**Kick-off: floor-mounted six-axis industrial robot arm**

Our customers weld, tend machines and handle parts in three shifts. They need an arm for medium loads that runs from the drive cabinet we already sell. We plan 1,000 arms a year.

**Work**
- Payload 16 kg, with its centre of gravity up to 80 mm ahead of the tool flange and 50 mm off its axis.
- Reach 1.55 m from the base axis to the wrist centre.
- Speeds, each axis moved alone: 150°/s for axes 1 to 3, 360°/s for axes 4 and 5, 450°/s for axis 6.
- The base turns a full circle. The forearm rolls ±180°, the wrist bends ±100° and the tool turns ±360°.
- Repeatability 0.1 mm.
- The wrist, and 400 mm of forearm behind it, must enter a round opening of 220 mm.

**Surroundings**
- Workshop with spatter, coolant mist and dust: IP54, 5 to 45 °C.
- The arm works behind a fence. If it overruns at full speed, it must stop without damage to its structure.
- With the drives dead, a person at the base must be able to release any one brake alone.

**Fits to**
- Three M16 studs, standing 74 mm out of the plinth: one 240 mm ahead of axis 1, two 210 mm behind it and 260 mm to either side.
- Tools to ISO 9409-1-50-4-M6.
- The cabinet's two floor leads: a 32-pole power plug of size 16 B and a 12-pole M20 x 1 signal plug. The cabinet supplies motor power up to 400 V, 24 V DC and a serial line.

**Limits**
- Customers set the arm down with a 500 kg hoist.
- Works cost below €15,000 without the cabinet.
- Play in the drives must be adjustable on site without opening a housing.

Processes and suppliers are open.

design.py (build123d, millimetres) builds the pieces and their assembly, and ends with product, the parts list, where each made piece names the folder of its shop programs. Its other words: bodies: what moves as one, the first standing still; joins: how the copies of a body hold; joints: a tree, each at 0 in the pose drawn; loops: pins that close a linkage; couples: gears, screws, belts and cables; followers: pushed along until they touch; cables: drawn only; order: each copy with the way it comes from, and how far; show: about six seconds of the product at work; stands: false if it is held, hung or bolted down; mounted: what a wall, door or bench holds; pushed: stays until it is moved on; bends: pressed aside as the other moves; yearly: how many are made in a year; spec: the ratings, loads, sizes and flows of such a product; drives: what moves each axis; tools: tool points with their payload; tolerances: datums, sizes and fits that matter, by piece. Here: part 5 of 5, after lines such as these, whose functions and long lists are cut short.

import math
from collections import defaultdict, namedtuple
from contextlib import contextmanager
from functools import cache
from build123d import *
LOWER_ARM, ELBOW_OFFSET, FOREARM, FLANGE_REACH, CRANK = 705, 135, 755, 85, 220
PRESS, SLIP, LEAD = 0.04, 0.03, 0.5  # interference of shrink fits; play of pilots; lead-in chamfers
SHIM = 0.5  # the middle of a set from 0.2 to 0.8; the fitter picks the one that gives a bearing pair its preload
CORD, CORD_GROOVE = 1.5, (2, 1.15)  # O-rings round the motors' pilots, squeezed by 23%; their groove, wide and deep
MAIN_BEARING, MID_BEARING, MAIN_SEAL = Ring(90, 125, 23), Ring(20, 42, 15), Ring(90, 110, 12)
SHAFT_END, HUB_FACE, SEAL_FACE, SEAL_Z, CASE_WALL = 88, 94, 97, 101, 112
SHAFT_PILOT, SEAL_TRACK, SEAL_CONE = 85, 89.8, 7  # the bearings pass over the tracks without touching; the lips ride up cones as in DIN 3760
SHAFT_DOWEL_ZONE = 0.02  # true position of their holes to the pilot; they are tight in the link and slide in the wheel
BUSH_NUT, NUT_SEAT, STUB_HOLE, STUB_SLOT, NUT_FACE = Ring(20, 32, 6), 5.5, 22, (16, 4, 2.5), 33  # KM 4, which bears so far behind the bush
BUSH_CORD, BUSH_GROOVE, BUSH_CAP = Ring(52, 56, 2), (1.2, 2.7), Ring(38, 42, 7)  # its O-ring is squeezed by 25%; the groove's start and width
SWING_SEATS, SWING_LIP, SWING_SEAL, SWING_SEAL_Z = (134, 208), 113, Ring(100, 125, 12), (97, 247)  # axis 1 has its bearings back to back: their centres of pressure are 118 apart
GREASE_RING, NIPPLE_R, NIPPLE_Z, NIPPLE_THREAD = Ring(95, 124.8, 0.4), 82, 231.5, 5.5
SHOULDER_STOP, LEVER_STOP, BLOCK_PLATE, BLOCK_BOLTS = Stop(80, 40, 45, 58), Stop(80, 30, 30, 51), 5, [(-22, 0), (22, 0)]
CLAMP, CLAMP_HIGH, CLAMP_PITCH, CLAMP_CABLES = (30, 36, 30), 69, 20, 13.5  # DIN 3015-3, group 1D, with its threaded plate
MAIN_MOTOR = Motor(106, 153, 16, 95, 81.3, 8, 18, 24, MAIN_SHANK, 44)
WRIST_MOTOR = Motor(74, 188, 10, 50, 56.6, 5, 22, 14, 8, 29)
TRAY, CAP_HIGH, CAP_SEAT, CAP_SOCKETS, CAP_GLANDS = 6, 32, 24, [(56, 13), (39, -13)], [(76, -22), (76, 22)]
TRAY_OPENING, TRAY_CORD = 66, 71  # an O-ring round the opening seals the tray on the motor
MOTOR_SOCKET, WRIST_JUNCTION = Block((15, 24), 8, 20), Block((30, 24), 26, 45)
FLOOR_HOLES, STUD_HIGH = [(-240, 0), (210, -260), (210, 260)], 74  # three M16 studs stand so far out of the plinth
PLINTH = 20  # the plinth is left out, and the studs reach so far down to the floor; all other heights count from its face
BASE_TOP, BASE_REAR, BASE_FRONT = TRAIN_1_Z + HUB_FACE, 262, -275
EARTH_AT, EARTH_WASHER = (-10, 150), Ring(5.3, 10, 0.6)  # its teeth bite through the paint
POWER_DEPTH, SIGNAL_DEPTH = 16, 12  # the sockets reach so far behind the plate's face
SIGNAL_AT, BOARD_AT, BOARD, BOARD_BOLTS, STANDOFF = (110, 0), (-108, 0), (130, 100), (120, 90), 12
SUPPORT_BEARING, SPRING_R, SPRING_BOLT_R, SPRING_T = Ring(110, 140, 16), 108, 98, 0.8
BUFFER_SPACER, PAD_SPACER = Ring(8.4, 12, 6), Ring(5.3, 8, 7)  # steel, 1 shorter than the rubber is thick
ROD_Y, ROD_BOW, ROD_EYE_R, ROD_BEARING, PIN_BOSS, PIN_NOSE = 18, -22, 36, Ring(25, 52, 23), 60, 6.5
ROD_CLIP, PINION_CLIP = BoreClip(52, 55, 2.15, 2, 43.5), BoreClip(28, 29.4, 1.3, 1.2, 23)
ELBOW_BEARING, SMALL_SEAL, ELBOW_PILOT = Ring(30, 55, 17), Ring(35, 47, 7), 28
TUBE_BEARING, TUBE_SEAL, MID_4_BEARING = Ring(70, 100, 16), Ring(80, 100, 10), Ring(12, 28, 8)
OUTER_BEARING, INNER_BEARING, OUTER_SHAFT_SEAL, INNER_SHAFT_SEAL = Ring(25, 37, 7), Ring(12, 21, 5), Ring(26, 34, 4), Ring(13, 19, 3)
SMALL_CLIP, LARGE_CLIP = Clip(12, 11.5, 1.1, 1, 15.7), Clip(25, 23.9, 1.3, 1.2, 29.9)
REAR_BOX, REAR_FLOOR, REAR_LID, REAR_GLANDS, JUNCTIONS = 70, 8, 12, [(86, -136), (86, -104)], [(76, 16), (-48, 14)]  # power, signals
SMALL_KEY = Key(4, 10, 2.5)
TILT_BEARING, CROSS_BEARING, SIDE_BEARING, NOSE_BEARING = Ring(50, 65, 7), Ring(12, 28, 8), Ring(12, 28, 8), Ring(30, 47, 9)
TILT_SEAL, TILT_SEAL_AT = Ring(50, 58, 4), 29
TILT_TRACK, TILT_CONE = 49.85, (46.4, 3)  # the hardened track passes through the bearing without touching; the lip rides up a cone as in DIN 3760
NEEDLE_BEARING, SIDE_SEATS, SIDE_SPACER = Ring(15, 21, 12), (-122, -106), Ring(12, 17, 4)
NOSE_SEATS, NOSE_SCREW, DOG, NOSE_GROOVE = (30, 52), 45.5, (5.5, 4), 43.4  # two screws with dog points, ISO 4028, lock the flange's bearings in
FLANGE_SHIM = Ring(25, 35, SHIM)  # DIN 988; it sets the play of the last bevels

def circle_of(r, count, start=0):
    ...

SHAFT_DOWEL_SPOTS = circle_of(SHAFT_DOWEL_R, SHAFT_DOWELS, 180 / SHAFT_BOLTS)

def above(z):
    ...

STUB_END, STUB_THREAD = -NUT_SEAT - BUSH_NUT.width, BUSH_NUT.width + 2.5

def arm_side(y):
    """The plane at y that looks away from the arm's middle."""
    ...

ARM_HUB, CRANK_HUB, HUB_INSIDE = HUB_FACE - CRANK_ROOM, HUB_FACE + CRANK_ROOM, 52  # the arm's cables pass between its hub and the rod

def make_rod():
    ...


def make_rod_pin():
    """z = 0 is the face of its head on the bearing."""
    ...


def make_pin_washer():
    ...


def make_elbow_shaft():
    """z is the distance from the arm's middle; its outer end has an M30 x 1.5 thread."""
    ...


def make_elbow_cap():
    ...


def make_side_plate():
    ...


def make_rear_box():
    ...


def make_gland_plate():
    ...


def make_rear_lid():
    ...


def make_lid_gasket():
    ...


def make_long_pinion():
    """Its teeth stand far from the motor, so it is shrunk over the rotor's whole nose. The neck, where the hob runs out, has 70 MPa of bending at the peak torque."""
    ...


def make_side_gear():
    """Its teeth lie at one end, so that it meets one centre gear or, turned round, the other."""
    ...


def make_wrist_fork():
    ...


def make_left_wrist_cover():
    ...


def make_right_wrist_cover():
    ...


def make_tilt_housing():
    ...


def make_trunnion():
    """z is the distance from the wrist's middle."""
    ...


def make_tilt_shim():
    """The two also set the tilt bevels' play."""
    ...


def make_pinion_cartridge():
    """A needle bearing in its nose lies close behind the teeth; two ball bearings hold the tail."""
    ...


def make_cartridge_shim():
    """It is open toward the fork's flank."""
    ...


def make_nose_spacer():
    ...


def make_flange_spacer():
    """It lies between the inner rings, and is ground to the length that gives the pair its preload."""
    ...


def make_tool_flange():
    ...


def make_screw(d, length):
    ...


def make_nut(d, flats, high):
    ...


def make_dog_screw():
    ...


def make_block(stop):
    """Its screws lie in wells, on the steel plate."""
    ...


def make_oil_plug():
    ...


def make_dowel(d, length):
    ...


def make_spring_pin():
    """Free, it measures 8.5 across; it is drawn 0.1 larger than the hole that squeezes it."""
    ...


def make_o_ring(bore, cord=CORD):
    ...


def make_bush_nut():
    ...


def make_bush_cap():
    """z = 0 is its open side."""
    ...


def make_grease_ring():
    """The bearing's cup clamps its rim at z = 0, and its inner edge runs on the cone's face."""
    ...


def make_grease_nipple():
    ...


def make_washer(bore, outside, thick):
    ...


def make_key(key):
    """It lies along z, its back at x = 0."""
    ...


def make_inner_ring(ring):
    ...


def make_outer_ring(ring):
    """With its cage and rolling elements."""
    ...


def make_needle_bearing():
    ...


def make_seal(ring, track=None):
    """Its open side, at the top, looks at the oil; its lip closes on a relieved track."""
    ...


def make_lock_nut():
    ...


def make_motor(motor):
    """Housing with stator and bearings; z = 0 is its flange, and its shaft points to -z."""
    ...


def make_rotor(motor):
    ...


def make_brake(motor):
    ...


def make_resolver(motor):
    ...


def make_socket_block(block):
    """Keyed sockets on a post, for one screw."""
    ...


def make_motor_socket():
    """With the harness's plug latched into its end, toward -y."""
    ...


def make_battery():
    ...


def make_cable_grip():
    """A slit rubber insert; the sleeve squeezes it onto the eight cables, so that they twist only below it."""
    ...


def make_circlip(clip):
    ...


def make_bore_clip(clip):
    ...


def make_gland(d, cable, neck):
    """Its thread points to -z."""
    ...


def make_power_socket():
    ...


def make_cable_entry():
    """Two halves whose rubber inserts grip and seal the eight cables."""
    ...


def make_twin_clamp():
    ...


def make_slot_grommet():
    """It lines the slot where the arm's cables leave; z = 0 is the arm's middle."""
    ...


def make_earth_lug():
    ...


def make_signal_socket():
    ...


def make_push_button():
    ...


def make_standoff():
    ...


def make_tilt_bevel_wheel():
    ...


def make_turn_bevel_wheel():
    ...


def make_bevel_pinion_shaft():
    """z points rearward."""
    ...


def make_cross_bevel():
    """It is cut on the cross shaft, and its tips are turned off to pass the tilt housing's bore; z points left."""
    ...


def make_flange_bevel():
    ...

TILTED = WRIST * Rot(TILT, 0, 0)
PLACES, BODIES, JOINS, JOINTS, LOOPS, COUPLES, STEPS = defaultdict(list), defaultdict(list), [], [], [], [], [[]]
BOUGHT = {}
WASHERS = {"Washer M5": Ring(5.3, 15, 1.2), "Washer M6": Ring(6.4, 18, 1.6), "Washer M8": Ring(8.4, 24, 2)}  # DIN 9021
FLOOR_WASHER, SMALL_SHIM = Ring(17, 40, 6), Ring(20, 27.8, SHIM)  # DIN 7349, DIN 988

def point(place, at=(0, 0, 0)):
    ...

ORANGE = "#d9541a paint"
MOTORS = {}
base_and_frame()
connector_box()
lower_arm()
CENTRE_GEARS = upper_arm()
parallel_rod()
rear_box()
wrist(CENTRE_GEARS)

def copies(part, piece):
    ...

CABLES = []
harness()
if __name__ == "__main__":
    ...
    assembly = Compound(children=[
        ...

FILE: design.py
        *copies(make_long_pinion(), "Long pinion"),  # Long pinion
        *copies(make_side_plate(), "Side plate"),  # Side plate
        *copies(make_gland_plate(), "Gland plate"),  # Gland plate
        *copies(make_elbow_shaft(), "Elbow shaft"),  # Elbow shaft
        *copies(make_elbow_cap(), "Elbow cap"),  # Elbow cap
        *copies(make_rod(), "Rod"),  # Rod
        *copies(make_rod_pin(), "Rod pin"),  # Rod pin
        *copies(make_pin_washer(), "Pin washer"),  # Pin washer
        *copies(make_rear_box(), "Rear box"),  # Rear box
        *copies(make_lid_gasket(), "Lid gasket"),  # Lid gasket
        *copies(make_rear_lid(), "Rear lid"),  # Rear lid
        *copies(make_wrist_fork(), "Wrist fork"),  # Wrist fork
        *copies(make_pinion_cartridge(), "Pinion cartridge"),  # Pinion cartridge
        *copies(make_cartridge_shim(), "Cartridge shim"),  # Cartridge shim
        *copies(make_side_gear(), "Side gear"),  # Side gear
        *copies(make_tilt_housing(), "Tilt housing"),  # Tilt housing
        *copies(make_tilt_shim(), "Tilt shim"),  # Tilt shim
        *copies(make_trunnion(), "Trunnion"),  # Trunnion
        *copies(make_tool_flange(), "Tool flange"),  # Tool flange
        *copies(make_flange_spacer(), "Flange spacer"),  # Flange spacer
        *copies(make_nose_spacer(), "Nose spacer"),  # Nose spacer
        *copies(make_left_wrist_cover(), "Left wrist cover"),  # Left wrist cover
        *copies(make_right_wrist_cover(), "Right wrist cover"),  # Right wrist cover
        *copies(make_battery(), "Backup battery"),  # Backup battery
        *copies(make_bevel_pinion_shaft(), "Bevel pinion shaft"),  # Bevel pinion shaft
        *copies(make_bore_clip(PINION_CLIP), "Bore circlip 28"),  # Bore circlip 28
        *copies(make_bore_clip(ROD_CLIP), "Bore circlip 52"),  # Bore circlip 52
        *copies(make_push_button(), "Brake button"),  # Brake button
        *copies(make_screw(12, 160), "Bright screw M12x160"),  # Bright screw M12x160
        *copies(make_screw(12, 170), "Bright screw M12x170"),  # Bright screw M12x170
        *copies(make_screw(12, 90), "Bright screw M12x90"),  # Bright screw M12x90
        *copies(make_screw(3, 8), "Bright screw M3x8"),  # Bright screw M3x8
        *copies(make_screw(4, 16), "Bright screw M4x16"),  # Bright screw M4x16
        *copies(make_screw(4, 20), "Bright screw M4x20"),  # Bright screw M4x20
        *copies(make_screw(4, 25), "Bright screw M4x25"),  # Bright screw M4x25
        *copies(make_screw(4, 50), "Bright screw M4x50"),  # Bright screw M4x50
        *copies(make_screw(4, 6), "Bright screw M4x6"),  # Bright screw M4x6
        *copies(make_screw(4, 8), "Bright screw M4x8"),  # Bright screw M4x8
        *copies(make_screw(5, 10), "Bright screw M5x10"),  # Bright screw M5x10
        *copies(make_screw(5, 16), "Bright screw M5x16"),  # Bright screw M5x16
        *copies(make_screw(5, 22), "Bright screw M5x22"),  # Bright screw M5x22
        *copies(make_screw(5, 25), "Bright screw M5x25"),  # Bright screw M5x25
        *copies(make_screw(5, 32), "Bright screw M5x32"),  # Bright screw M5x32
        *copies(make_screw(6, 12), "Bright screw M6x12"),  # Bright screw M6x12
        *copies(make_screw(6, 16), "Bright screw M6x16"),  # Bright screw M6x16
        *copies(make_screw(6, 25), "Bright screw M6x25"),  # Bright screw M6x25
        *copies(make_screw(6, 35), "Bright screw M6x35"),  # Bright screw M6x35
        *copies(make_screw(6, 40), "Bright screw M6x40"),  # Bright screw M6x40
        *copies(make_screw(6, 45), "Bright screw M6x45"),  # Bright screw M6x45
        *copies(make_screw(8, 16), "Bright screw M8x16"),  # Bright screw M8x16
        *copies(make_screw(8, 20), "Bright screw M8x20"),  # Bright screw M8x20
        *copies(make_screw(8, 25), "Bright screw M8x25"),  # Bright screw M8x25
        *copies(make_washer(*BUFFER_SPACER), "Buffer spacer"),  # Buffer spacer

        *copies(make_o_ring(BUSH_CORD.bore, BUSH_CORD.width), "Bush O-ring"),  # Bush O-ring
        *copies(make_bush_cap(), "Bush cap"),  # Bush cap
        *copies(make_bush_nut(), "Bush nut"),  # Bush nut
        *copies(make_cable_entry(), "Cable entry"),  # Cable entry
        *copies(make_cable_grip(), "Cable grip"),  # Cable grip
        *copies(make_circlip(SMALL_CLIP), "Circlip 12"),  # Circlip 12
        *copies(make_circlip(LARGE_CLIP), "Circlip 25"),  # Circlip 25
        *copies(make_cross_bevel(), "Cross bevel"),  # Cross bevel
        *copies(make_dog_screw(), "Dog screw"),  # Dog screw
        *copies(make_dowel(6, 16), "Dowel 6x16"),  # Dowel 6x16
        *copies(make_dowel(8, 20), "Dowel 8x20"),  # Dowel 8x20
        *copies(make_earth_lug(), "Earth lug"),  # Earth lug
        *copies(make_inner_ring(ELBOW_BEARING), "Elbow bearing inner ring"),  # Elbow bearing inner ring
        *copies(make_outer_ring(ELBOW_BEARING), "Elbow bearing outer ring"),  # Elbow bearing outer ring
        *copies(make_inner_ring(NOSE_BEARING), "Flange bearing inner ring"),  # Flange bearing inner ring
        *copies(make_outer_ring(NOSE_BEARING), "Flange bearing outer ring"),  # Flange bearing outer ring
        *copies(make_flange_bevel(), "Flange bevel"),  # Flange bevel
        *copies(make_washer(*FLANGE_SHIM), "Flange shim"),  # Flange shim
        *copies(make_nut(16, 24, 14.8), "Floor nut"),  # Floor nut
        *copies(make_dowel(16, PLINTH + STUD_HIGH), "Floor stud"),  # Floor stud
        *copies(make_washer(*FLOOR_WASHER), "Floor washer"),  # Floor washer
        *copies(make_grease_nipple(), "Grease nipple"),  # Grease nipple
        *copies(make_grease_ring(), "Grease ring"),  # Grease ring
        *copies(make_gland(20, 12, REAR_FLOOR), "Harness gland"),  # Harness gland
        *copies(make_inner_ring(INNER_BEARING), "Inner shaft bearing inner ring"),  # Inner shaft bearing inner ring
        *copies(make_outer_ring(INNER_BEARING), "Inner shaft bearing outer ring"),  # Inner shaft bearing outer ring
        *copies(make_seal(INNER_SHAFT_SEAL), "Inner shaft seal"),  # Inner shaft seal
        *copies(make_inner_ring(MID_BEARING), "Intermediate bearing inner ring"),  # Intermediate bearing inner ring
        *copies(make_outer_ring(MID_BEARING), "Intermediate bearing outer ring"),  # Intermediate bearing outer ring
        *copies(make_key(SMALL_KEY), "Key 4x10"),  # Key 4x10
        *copies(make_block(LEVER_STOP), "Lever buffer"),  # Lever buffer
        *copies(make_block(SHOULDER_STOP), "Shoulder buffer"),  # Shoulder buffer
        *copies(make_lock_nut(), "Lock nut"),  # Lock nut
        *copies(make_o_ring(MAIN_MOTOR.pilot), "Main O-ring"),  # Main O-ring
        *copies(make_inner_ring(MAIN_BEARING), "Main bearing inner ring"),  # Main bearing inner ring
        *copies(make_outer_ring(MAIN_BEARING), "Main bearing outer ring"),  # Main bearing outer ring
        *copies(make_brake(MAIN_MOTOR), "Main brake"),  # Main brake
        *copies(make_motor(MAIN_MOTOR), "Main motor"),  # Main motor
        *copies(make_resolver(MAIN_MOTOR), "Main resolver"),  # Main resolver
        *copies(make_rotor(MAIN_MOTOR), "Main rotor"),  # Main rotor
        *copies(make_seal(MAIN_SEAL, SEAL_TRACK), "Main seal"),  # Main seal
        *copies(make_gland(16, 9, TRAY), "Motor gland"),  # Motor gland
        *copies(make_motor_socket(), "Motor power socket"),  # Motor power socket
        *copies(make_motor_socket(), "Motor signal socket"),  # Motor signal socket
        *copies(make_needle_bearing(), "Needle bearing"),  # Needle bearing
        *copies(make_oil_plug(), "Oil plug"),  # Oil plug
        *copies(make_inner_ring(OUTER_BEARING), "Outer shaft bearing inner ring"),  # Outer shaft bearing inner ring
        *copies(make_outer_ring(OUTER_BEARING), "Outer shaft bearing outer ring"),  # Outer shaft bearing outer ring
        *copies(make_seal(OUTER_SHAFT_SEAL), "Outer shaft seal"),  # Outer shaft seal
        *copies(make_washer(*PAD_SPACER), "Pad spacer"),  # Pad spacer
        *copies(make_inner_ring(SIDE_BEARING), "Pinion bearing inner ring"),  # Pinion bearing inner ring
        *copies(make_outer_ring(SIDE_BEARING), "Pinion bearing outer ring"),  # Pinion bearing outer ring
        *copies(make_washer(SIDE_SPACER.bore + 0.1, *SIDE_SPACER[1:]), "Pinion spacer"),  # Pinion spacer
        *copies(make_power_socket(), "Power socket"),  # Power socket
        *copies(make_inner_ring(ROD_BEARING), "Rod bearing inner ring"),  # Rod bearing inner ring
        *copies(make_outer_ring(ROD_BEARING), "Rod bearing outer ring"),  # Rod bearing outer ring
        *copies(make_screw(4, 12), "Screw M4x12"),  # Screw M4x12
        *copies(make_screw(5, 10), "Screw M5x10"),  # Screw M5x10
        *copies(make_screw(5, 12), "Screw M5x12"),  # Screw M5x12
        *copies(make_screw(5, 16), "Screw M5x16"),  # Screw M5x16
        *copies(make_screw(5, 20), "Screw M5x20"),  # Screw M5x20
        *copies(make_screw(5, 40), "Screw M5x40"),  # Screw M5x40
        *copies(make_screw(6, 10), "Screw M6x10"),  # Screw M6x10
        *copies(make_screw(6, 12), "Screw M6x12"),  # Screw M6x12
        *copies(make_screw(6, 35), "Screw M6x35"),  # Screw M6x35
        *copies(make_screw(8, 25), "Screw M8x25"),  # Screw M8x25
        *copies(make_screw(8, 30), "Screw M8x30"),  # Screw M8x30
        *copies(make_screw(8, 35), "Screw M8x35"),  # Screw M8x35
        *copies(make_screw(8, 60), "Screw M8x60"),  # Screw M8x60
        *copies(make_signal_socket(), "Signal socket"),  # Signal socket
        *copies(make_slot_grommet(), "Slot grommet"),  # Slot grommet
        *copies(make_inner_ring(MID_4_BEARING), "Small bearing inner ring"),  # Small bearing inner ring
        *copies(make_outer_ring(MID_4_BEARING), "Small bearing outer ring"),  # Small bearing outer ring
        *copies(make_seal(SMALL_SEAL), "Small seal"),  # Small seal
        *copies(make_washer(*SMALL_SHIM), "Small shim"),  # Small shim
        *copies(make_spring_pin(), "Spring pin"),  # Spring pin
        *copies(make_standoff(), "Standoff"),  # Standoff
        *copies(make_inner_ring(SUPPORT_BEARING), "Support bearing inner ring"),  # Support bearing inner ring
        *copies(make_outer_ring(SUPPORT_BEARING), "Support bearing outer ring"),  # Support bearing outer ring
        *copies(make_seal(SWING_SEAL), "Swing seal"),  # Swing seal
        *copies(make_inner_ring(TILT_BEARING), "Tilt bearing inner ring"),  # Tilt bearing inner ring
        *copies(make_outer_ring(TILT_BEARING), "Tilt bearing outer ring"),  # Tilt bearing outer ring
        *copies(make_tilt_bevel_wheel(), "Tilt bevel wheel"),  # Tilt bevel wheel
        *copies(make_seal(TILT_SEAL, TILT_TRACK), "Tilt seal"),  # Tilt seal
        *copies(make_washer(*EARTH_WASHER), "Toothed washer"),  # Toothed washer
        *copies(make_o_ring(TRAY_CORD), "Tray O-ring"),  # Tray O-ring
        *copies(make_inner_ring(TUBE_BEARING), "Tube bearing inner ring"),  # Tube bearing inner ring
        *copies(make_outer_ring(TUBE_BEARING), "Tube bearing outer ring"),  # Tube bearing outer ring
        *copies(make_seal(TUBE_SEAL), "Tube seal"),  # Tube seal
        *copies(make_turn_bevel_wheel(), "Turn bevel wheel"),  # Turn bevel wheel
        *copies(make_twin_clamp(), "Twin clamp"),  # Twin clamp
        *copies(make_washer(*WASHERS["Washer M5"]), "Washer M5"),  # Washer M5
        *copies(make_washer(*WASHERS["Washer M6"]), "Washer M6"),  # Washer M6
        *copies(make_washer(*WASHERS["Washer M8"]), "Washer M8"),  # Washer M8
        *copies(make_o_ring(WRIST_MOTOR.pilot), "Wrist O-ring"),  # Wrist O-ring
        *copies(make_brake(WRIST_MOTOR), "Wrist brake"),  # Wrist brake
        *copies(make_motor(WRIST_MOTOR), "Wrist motor"),  # Wrist motor
        *copies(make_socket_block(WRIST_JUNCTION), "Wrist power junction"),  # Wrist power junction
        *copies(make_resolver(WRIST_MOTOR), "Wrist resolver"),  # Wrist resolver
        *copies(make_rotor(WRIST_MOTOR), "Wrist rotor"),  # Wrist rotor
        *copies(make_socket_block(WRIST_JUNCTION), "Wrist signal junction"),  # Wrist signal junction
    ])

IRON, DUCTILE, ALLOY, GEAR_STEEL, TOUGH = "cast iron", "ductile iron", "aluminium A356", "case-hardening steel 16MnCr5", "alloy steel 42CrMo4"
MADE = {
    (IRON, ORANGE): ["Base", "Gear pan", "Shoulder cover"],
    (DUCTILE, ORANGE): ["Frame", "Lower arm", "Crank", "Rod", "Tube", "Tilt housing"],
    (ALLOY, ORANGE): ["Connector box", "Motor cap", "Arm housing", "Gear cover", "Rear box", "Rear lid", "Wrist fork", "Left wrist cover", "Right wrist cover"],
    (GEAR_STEEL, "steel"): ["Output wheel", "Swing wheel", "Intermediate shaft", "Intermediate wheel", "Main pinion", "Roll wheel", "Roll shaft", "Roll intermediate wheel", "Tilt drive wheel", "Turn drive wheel",
                            "Short pinion", "Long pinion", "Outer centre gear", "Inner centre gear", "Side gear"],
    (TOUGH, "steel"): ["Elbow shaft", "Outer shaft", "Inner shaft", "Trunnion", "Seal ring", "Clamp ring"],
    (TOUGH, "blackened steel"): ["Tool flange", "Rod pin", "Stop pin"],
    ("steel C45", "blackened steel"): ["Pin washer"],
    ("steel C45", "steel"): ["Pinion cartridge", "Nose spacer", "Flange spacer", "Eccentric bush", "Greased bush", "Bearing retainer"],
    ("spring steel", "steel"): ["Main shim", "Swing shim", "Intermediate shim", "Tube shim", "Tilt shim", "Cartridge shim"],
    ("mild steel S235", ORANGE): ["Connector plate", "Cable guard"],
    ("mild steel S235", "black paint"): ["Stop plate", "Button plate", "Blanking plate"],
    ("aluminium 6061-T6", "black paint"): ["Button guard"],
    ("spring steel", ORANGE): ["Spring plate"],
    ("aluminium 6061-T6", ORANGE): ["Sleeve lid", "Cap tray", "Side plate", "Gland plate", "Elbow cap", "Shoulder disc"],
    ("acetal (POM)", "black plastic"): ["Cable sleeve"],
    ("rubber PU", "#9a7a1e rubber"): ["Buffer"],
    ("rubber NBR", "black rubber"): ["Stop boot", "Stop pad", "Panel gasket", "Cap gasket", "Lid gasket"],
    ("FR4", "green plastic"): ["Measurement board", "Brake board"],
}


def thread(male, d, pitch, start, end, at=(0, 0)):
    return {"male": male, "d": d, "pitch": pitch, "from": [*at, start], "to": [*at, end]}


def pose(seconds, *angles):
    return {"move": {f"axis {k}": angle for k, angle in enumerate(angles, 1)}, "seconds": seconds}


def unit(name, material, finish, grams, *threads):
    return {"bought": name, "material": material, "finish": finish, "grams": grams, **({"threads": list(threads)} if threads else {})}


def drive_fit(floor, pilot, side, band):
    """Datums and dowel holes where an output wheel stands in its link's recess; side: 1 the wheel, -1 the link."""
    at = lambda *spot: [round(v, 3) for v in floor.from_local_coords(spot)]
    half = (HUB_FACE - SHAFT_END) / 2
    skin, holes = at(pilot / 2, 0, half), [{"at": at(*spot, side * half), "size": band, "position": SHAFT_DOWEL_ZONE} for spot in SHAFT_DOWEL_SPOTS]
    return {"datums": [at(pilot / 2 - 2, 0, 0), skin], "features": [{"at": skin, "position": SHAFT_DOWEL_ZONE}, *holes]}


TOLERANCES = {wheel: drive_fit(above(SHAFT_END), SHAFT_PILOT, 1, "H8") for wheel in ("Swing wheel", "Output wheel")}
for piece, hub in (("Base", above(BASE_TOP)), ("Lower arm", arm_side(ARM_HUB)), ("Crank", arm_side(-CRANK_HUB))):
    TOLERANCES[piece] = drive_fit(hub.offset(SHAFT_END - HUB_FACE), SHAFT_PILOT + SLIP, -1, "H7")

for size, motor, name, grams in (("Main", MAIN_MOTOR, "AC servo motor 2.6 kW 3100 rpm, 8 Nm, 20 Nm peak, with 24 V brake of 20 Nm, resolver and thermistor", (6400, 2300, 700, 300)),
                                 ("Wrist", WRIST_MOTOR, "AC servo motor 0.55 kW 3300 rpm, 1.6 Nm, 4.5 Nm peak, with 24 V brake of 1.8 Nm, resolver and thermistor", (2300, 800, 280, 120))):
    BOUGHT[f"{size} motor"] = unit(name, "steel", ORANGE, grams[0], *[thread(False, 5, 0.8, motor.length, motor.length - 13, at) for at in circle_of(motor.rear_r, 4)])
    BOUGHT[f"{size} rotor"] = unit(name, "steel", "steel", grams[1])
    BOUGHT[f"{size} brake"] = unit(name, "steel", "blackened steel", grams[2])
    BOUGHT[f"{size} resolver"] = unit(name, "steel", "black plastic", grams[3])
for piece, ring in (("Main seal", MAIN_SEAL), ("Swing seal", SWING_SEAL), ("Tube seal", TUBE_SEAL), ("Small seal", SMALL_SEAL)):
    BOUGHT[piece] = unit(f"shaft seal DIN 3760 {ring.bore} x {ring.outside} x {ring.width}", "rubber NBR", "black rubber", round(ring.outside * ring.width / 24))
for piece, ring, grams in (("Tilt seal", TILT_SEAL, 5), ("Outer shaft seal", OUTER_SHAFT_SEAL, 2.6), ("Inner shaft seal", INNER_SHAFT_SEAL, 1.1)):
    BOUGHT[piece] = unit(f"shaft seal G {ring.bore} x {ring.outside} x {ring.width}", "rubber NBR", "black rubber", grams)
for piece, ring in WASHERS.items():
    BOUGHT[piece] = unit(f"washer DIN 9021 {ring.bore} x {ring.outside} x {ring.width}", "steel", "zinc steel", round(ring.outside**2 * ring.width / 185, 1))
for piece, ring in (("Buffer spacer", BUFFER_SPACER), ("Pad spacer", PAD_SPACER)):
    BOUGHT[piece] = unit(f"spacer bush {ring.bore} x {ring.outside} x {ring.width}", "steel", "zinc steel", 2)
for piece, stop, colour, grams in (("Shoulder buffer", SHOULDER_STOP, "black", 265), ("Lever buffer", LEVER_STOP, "#9a7a1e", 155)):
    BOUGHT[piece] = unit(f"block buffer {stop.long} x {stop.wide} x {stop.high}, cast polyurethane 90 Shore A on a steel plate", "TPU", f"{colour} rubber", grams)
BOUGHT.update({
    "Tilt bevel wheel": unit("lapped bevel gear, module 1.25, 77 teeth, flanged", "steel", "steel", 250),
    "Turn bevel wheel": unit("lapped bevel gear, module 1.25, 77 teeth, bore 12", "steel", "steel", 270),
    "Bevel pinion shaft": unit("lapped bevel pinion shaft, module 1.25, 11 teeth", "steel", "steel", 115),
    "Cross bevel": unit("lapped bevel pinion shaft, module 2, 14 teeth", "steel", "steel", 160),
    "Flange bevel": unit("lapped bevel gear, module 2, 21 teeth, bore 14", "steel", "steel", 110),
    "Oil plug": unit("screw plug DIN 908 M10x1 with sealing ring", "steel", ORANGE, 6, thread(True, 10, 1, 0, -7)),
    "Lock nut": unit("self-locking slotted nut GUK 6 M30x1.5, with nylon ring", "steel", "steel", 50, thread(False, 30, 1.5, 0, 10.7)),
    "Needle bearing": unit("drawn cup needle bearing HK 1512, 15 x 21 x 12", "steel", "steel", 11),
    "Pinion spacer": unit("ground spacer ring 12 x 17 x 4", "steel", "steel", 3.5),
    "Flange shim": unit(f"shim ring DIN 988 25 x 35 x {SHIM}", "steel", "steel", 1.8),
    "Bush nut": unit("lock nut DIN 981 KM 4 M20x1", "steel", "zinc steel", 19, thread(False, BUSH_NUT.bore, 1, 0, BUSH_NUT.width)),
    "Bush O-ring": {"bought": f"ORING {BUSH_CORD.bore}x{BUSH_CORD.width}"},
    "Tray O-ring": {"bought": f"ORING {TRAY_CORD}x{CORD}"},
    "Bush cap": unit("end cap VK 42 x 7, rubber on a steel shell", "rubber NBR", ORANGE, 12),
    "Grease nipple": unit("grease nipple DIN 71412 A M6x1", "steel", "zinc steel", 3, thread(True, 6, 1, 0, -NIPPLE_THREAD)),
    "Grease ring": unit("Nilos sealing ring 32918 JV", "steel", "zinc steel", 18),
    "Small shim": unit(f"shim ring DIN 988 20 x 28 x {SHIM}", "steel", "steel", 1.2),
    "Spring pin": unit("slotted spring pin ISO 8752 8 x 36", "spring steel", "blackened steel", 8),
    "Toothed washer": unit("toothed lock washer DIN 6798 A 5.3", "spring steel", "zinc steel", 0.3),
    "Cable entry": unit("split cable entry 147 x 58 with rubber inserts, IP54", "PA6", "black plastic", 110),
    "Twin clamp": unit("twin clamp DIN 3015-3 1D, 12 and 10, with steel plate M6", "PA6", "black plastic", 40, thread(False, 6, 1, CLAMP[2] - 8, CLAMP[2])),
    "Slot grommet": unit("oval grommet for a slot 84 x 36", "rubber NBR", "black rubber", 12),
    "Earth lug": unit("ring terminal M5 for the earth lead, 2.5 mm2", "copper", "zinc steel", 2),
    "Motor gland": unit("cable gland M16x1.5", "brass", ORANGE, 18, thread(True, 16, 1.5, 0, -TRAY)),
    "Harness gland": unit("cable gland M20x1.5", "brass", ORANGE, 28, thread(True, 20, 1.5, 0, -REAR_FLOOR)),
    "Power socket": unit("keyed bulkhead socket Han 16 B with a 32 EE insert, 32 poles and earth, 500 V 16 A", "aluminium", "grey paint", 220),
    "Signal socket": unit("keyed round socket M20x1, 12 poles 24 V", "brass", "chrome", 30, thread(True, 20, 1, 0, -SIGNAL_DEPTH)),
    "Brake button": unit("push button M10x1, 24 V 1 A, momentary", "brass", "black plastic", 8, thread(True, 10, 1, 0, -6)),
    "Motor power socket": unit("keyed power socket with its latching plug, 6 poles 500 V 16 A", "PA6", "black plastic", 14),
    "Motor signal socket": unit("keyed signal socket with its latching plug, 8 poles 24 V", "PA6", "black plastic", 12),
    "Wrist power junction": unit("keyed power distribution block, three outlets, 500 V 8 A", "PA6", "black plastic", 22),
    "Wrist signal junction": unit("keyed signal distribution block, three outlets, 24 V", "PA6", "black plastic", 20),
    "Standoff": unit(f"hexagon standoff M3x{STANDOFF}, male and female", "brass", "brass", 2, thread(True, 3, 0.5, 0, -3), thread(False, 3, 0.5, STANDOFF, STANDOFF - 8)),
    "Floor stud": unit("anchor stud M16, set in the plinth", "steel", "blackened steel", 145, thread(True, 16, 2, PLINTH + STUD_HIGH, 50)),
    "Floor nut": {"bought": "ISO4032 M16", "finish": "blackened steel"},
    "Floor washer": unit("washer DIN 7349 17 x 40 x 6", "steel", "blackened steel", 48),
    "Dog screw": unit("set screw with dog point ISO 4028 M8 x 12", "steel", "blackened steel", 3, thread(True, 8, 1.25, 0, DOG[1] - 11)),
    "Cable grip": unit("slit multiple cable insert 37 x 16 for eight cables", "rubber NBR", "black rubber", 11),
    "Backup battery": unit("primary lithium battery pack 7.2 V 17 Ah, with fuse, blocking diode and keyed plug", "ABS", "black plastic", 240),
})

PIECES = {name: {"folder": name.lower().replace(" ", "_"), "material": material, "finish": finish} for (material, finish), names in MADE.items() for name in names}
PIECES["Spring plate"]["flexible"] = True
for piece in ("Eccentric bush", "Greased bush"):
    PIECES[piece]["threads"] = [thread(True, BUSH_NUT.bore, 1, STUB_END, STUB_END + STUB_THREAD)]

product = {
    "name": "Six-axis industrial robot with parallel rod",
    "yearly": 1000,
    "pieces": {**PIECES, **BOUGHT},
    "bodies": dict(BODIES),
    "joins": JOINS,
    "tolerances": TOLERANCES,
    "joints": JOINTS,
    "loops": LOOPS,
    "couples": COUPLES,
    "followers": [{"joint": "stop pin", "between": ["Stop pin-1", "Gear pan-1"], "pushed": True}],
    "bends": [["Stop boot-1", "Stop plate-1"]],
    # Ratios 117, 117, 117, 52, 38 and 31. Axes 1 to 3, and axis 4 when rated, have the motor's torque times the ratio, less 7 to 10% for friction.
    # The other figures are the drives' current limits. Axis 5's bevels also carry two thirds of axis 6's torque: they bear 47 Nm for life and 100 Nm briefly, and the brake gives 68.
    # Motor 6 also turns with axis 4
    "drives": [{"joint": "axis 1", "by": MOTORS[1], "rated": 870, "peak": 2170, "speed": 150, "brake": True},
               {"joint": "axis 2", "by": MOTORS[2], "rated": 870, "peak": 2170, "speed": 150, "brake": True},
               {"joint": "axis 3", "by": MOTORS[3], "rated": 870, "peak": 2170, "speed": 150, "brake": True, "with": "axis 2"},
               {"joint": "axis 4", "by": MOTORS[4], "rated": 75, "peak": 180, "speed": 360, "brake": True},
               {"joint": "axis 5", "by": MOTORS[5], "rated": 35, "peak": 70, "speed": 360, "brake": True, "with": "axis 4"},
               {"joint": "axis 6", "by": MOTORS[6], "rated": 18, "peak": 40, "speed": 450, "brake": True, "with": "axis 5"}],
    "tools": [{"on": "Tool flange-1", "at": point(TILTED, (0, 0, FLANGE_REACH)), "payload_kg": 16}],
    "cables": CABLES,
    "order": STEPS[0],
    "show": [pose(1.6, 50, -70, 45, 0, 50, 0),
             pose(0.9, 50, -92, 42, 0, 26, 90),
             pose(2, -60, -45, 65, 110, -60, -330),
             pose(1.5, 0, 0, 0, 0, 0, 0)],
    "stands": False,  # it is bolted down, and works behind a fence, which is its guard
    "mounted": ["Base-1", "Floor stud-1", "Floor stud-2", "Floor stud-3"],
    "spec": {"grams": 410000, "mates": [["Tool flange-1", "PCD 50"]],
             "loads": [{"on": "Tool flange-1", "newtons": 160, "way": [0, 0, -1]}]},
}
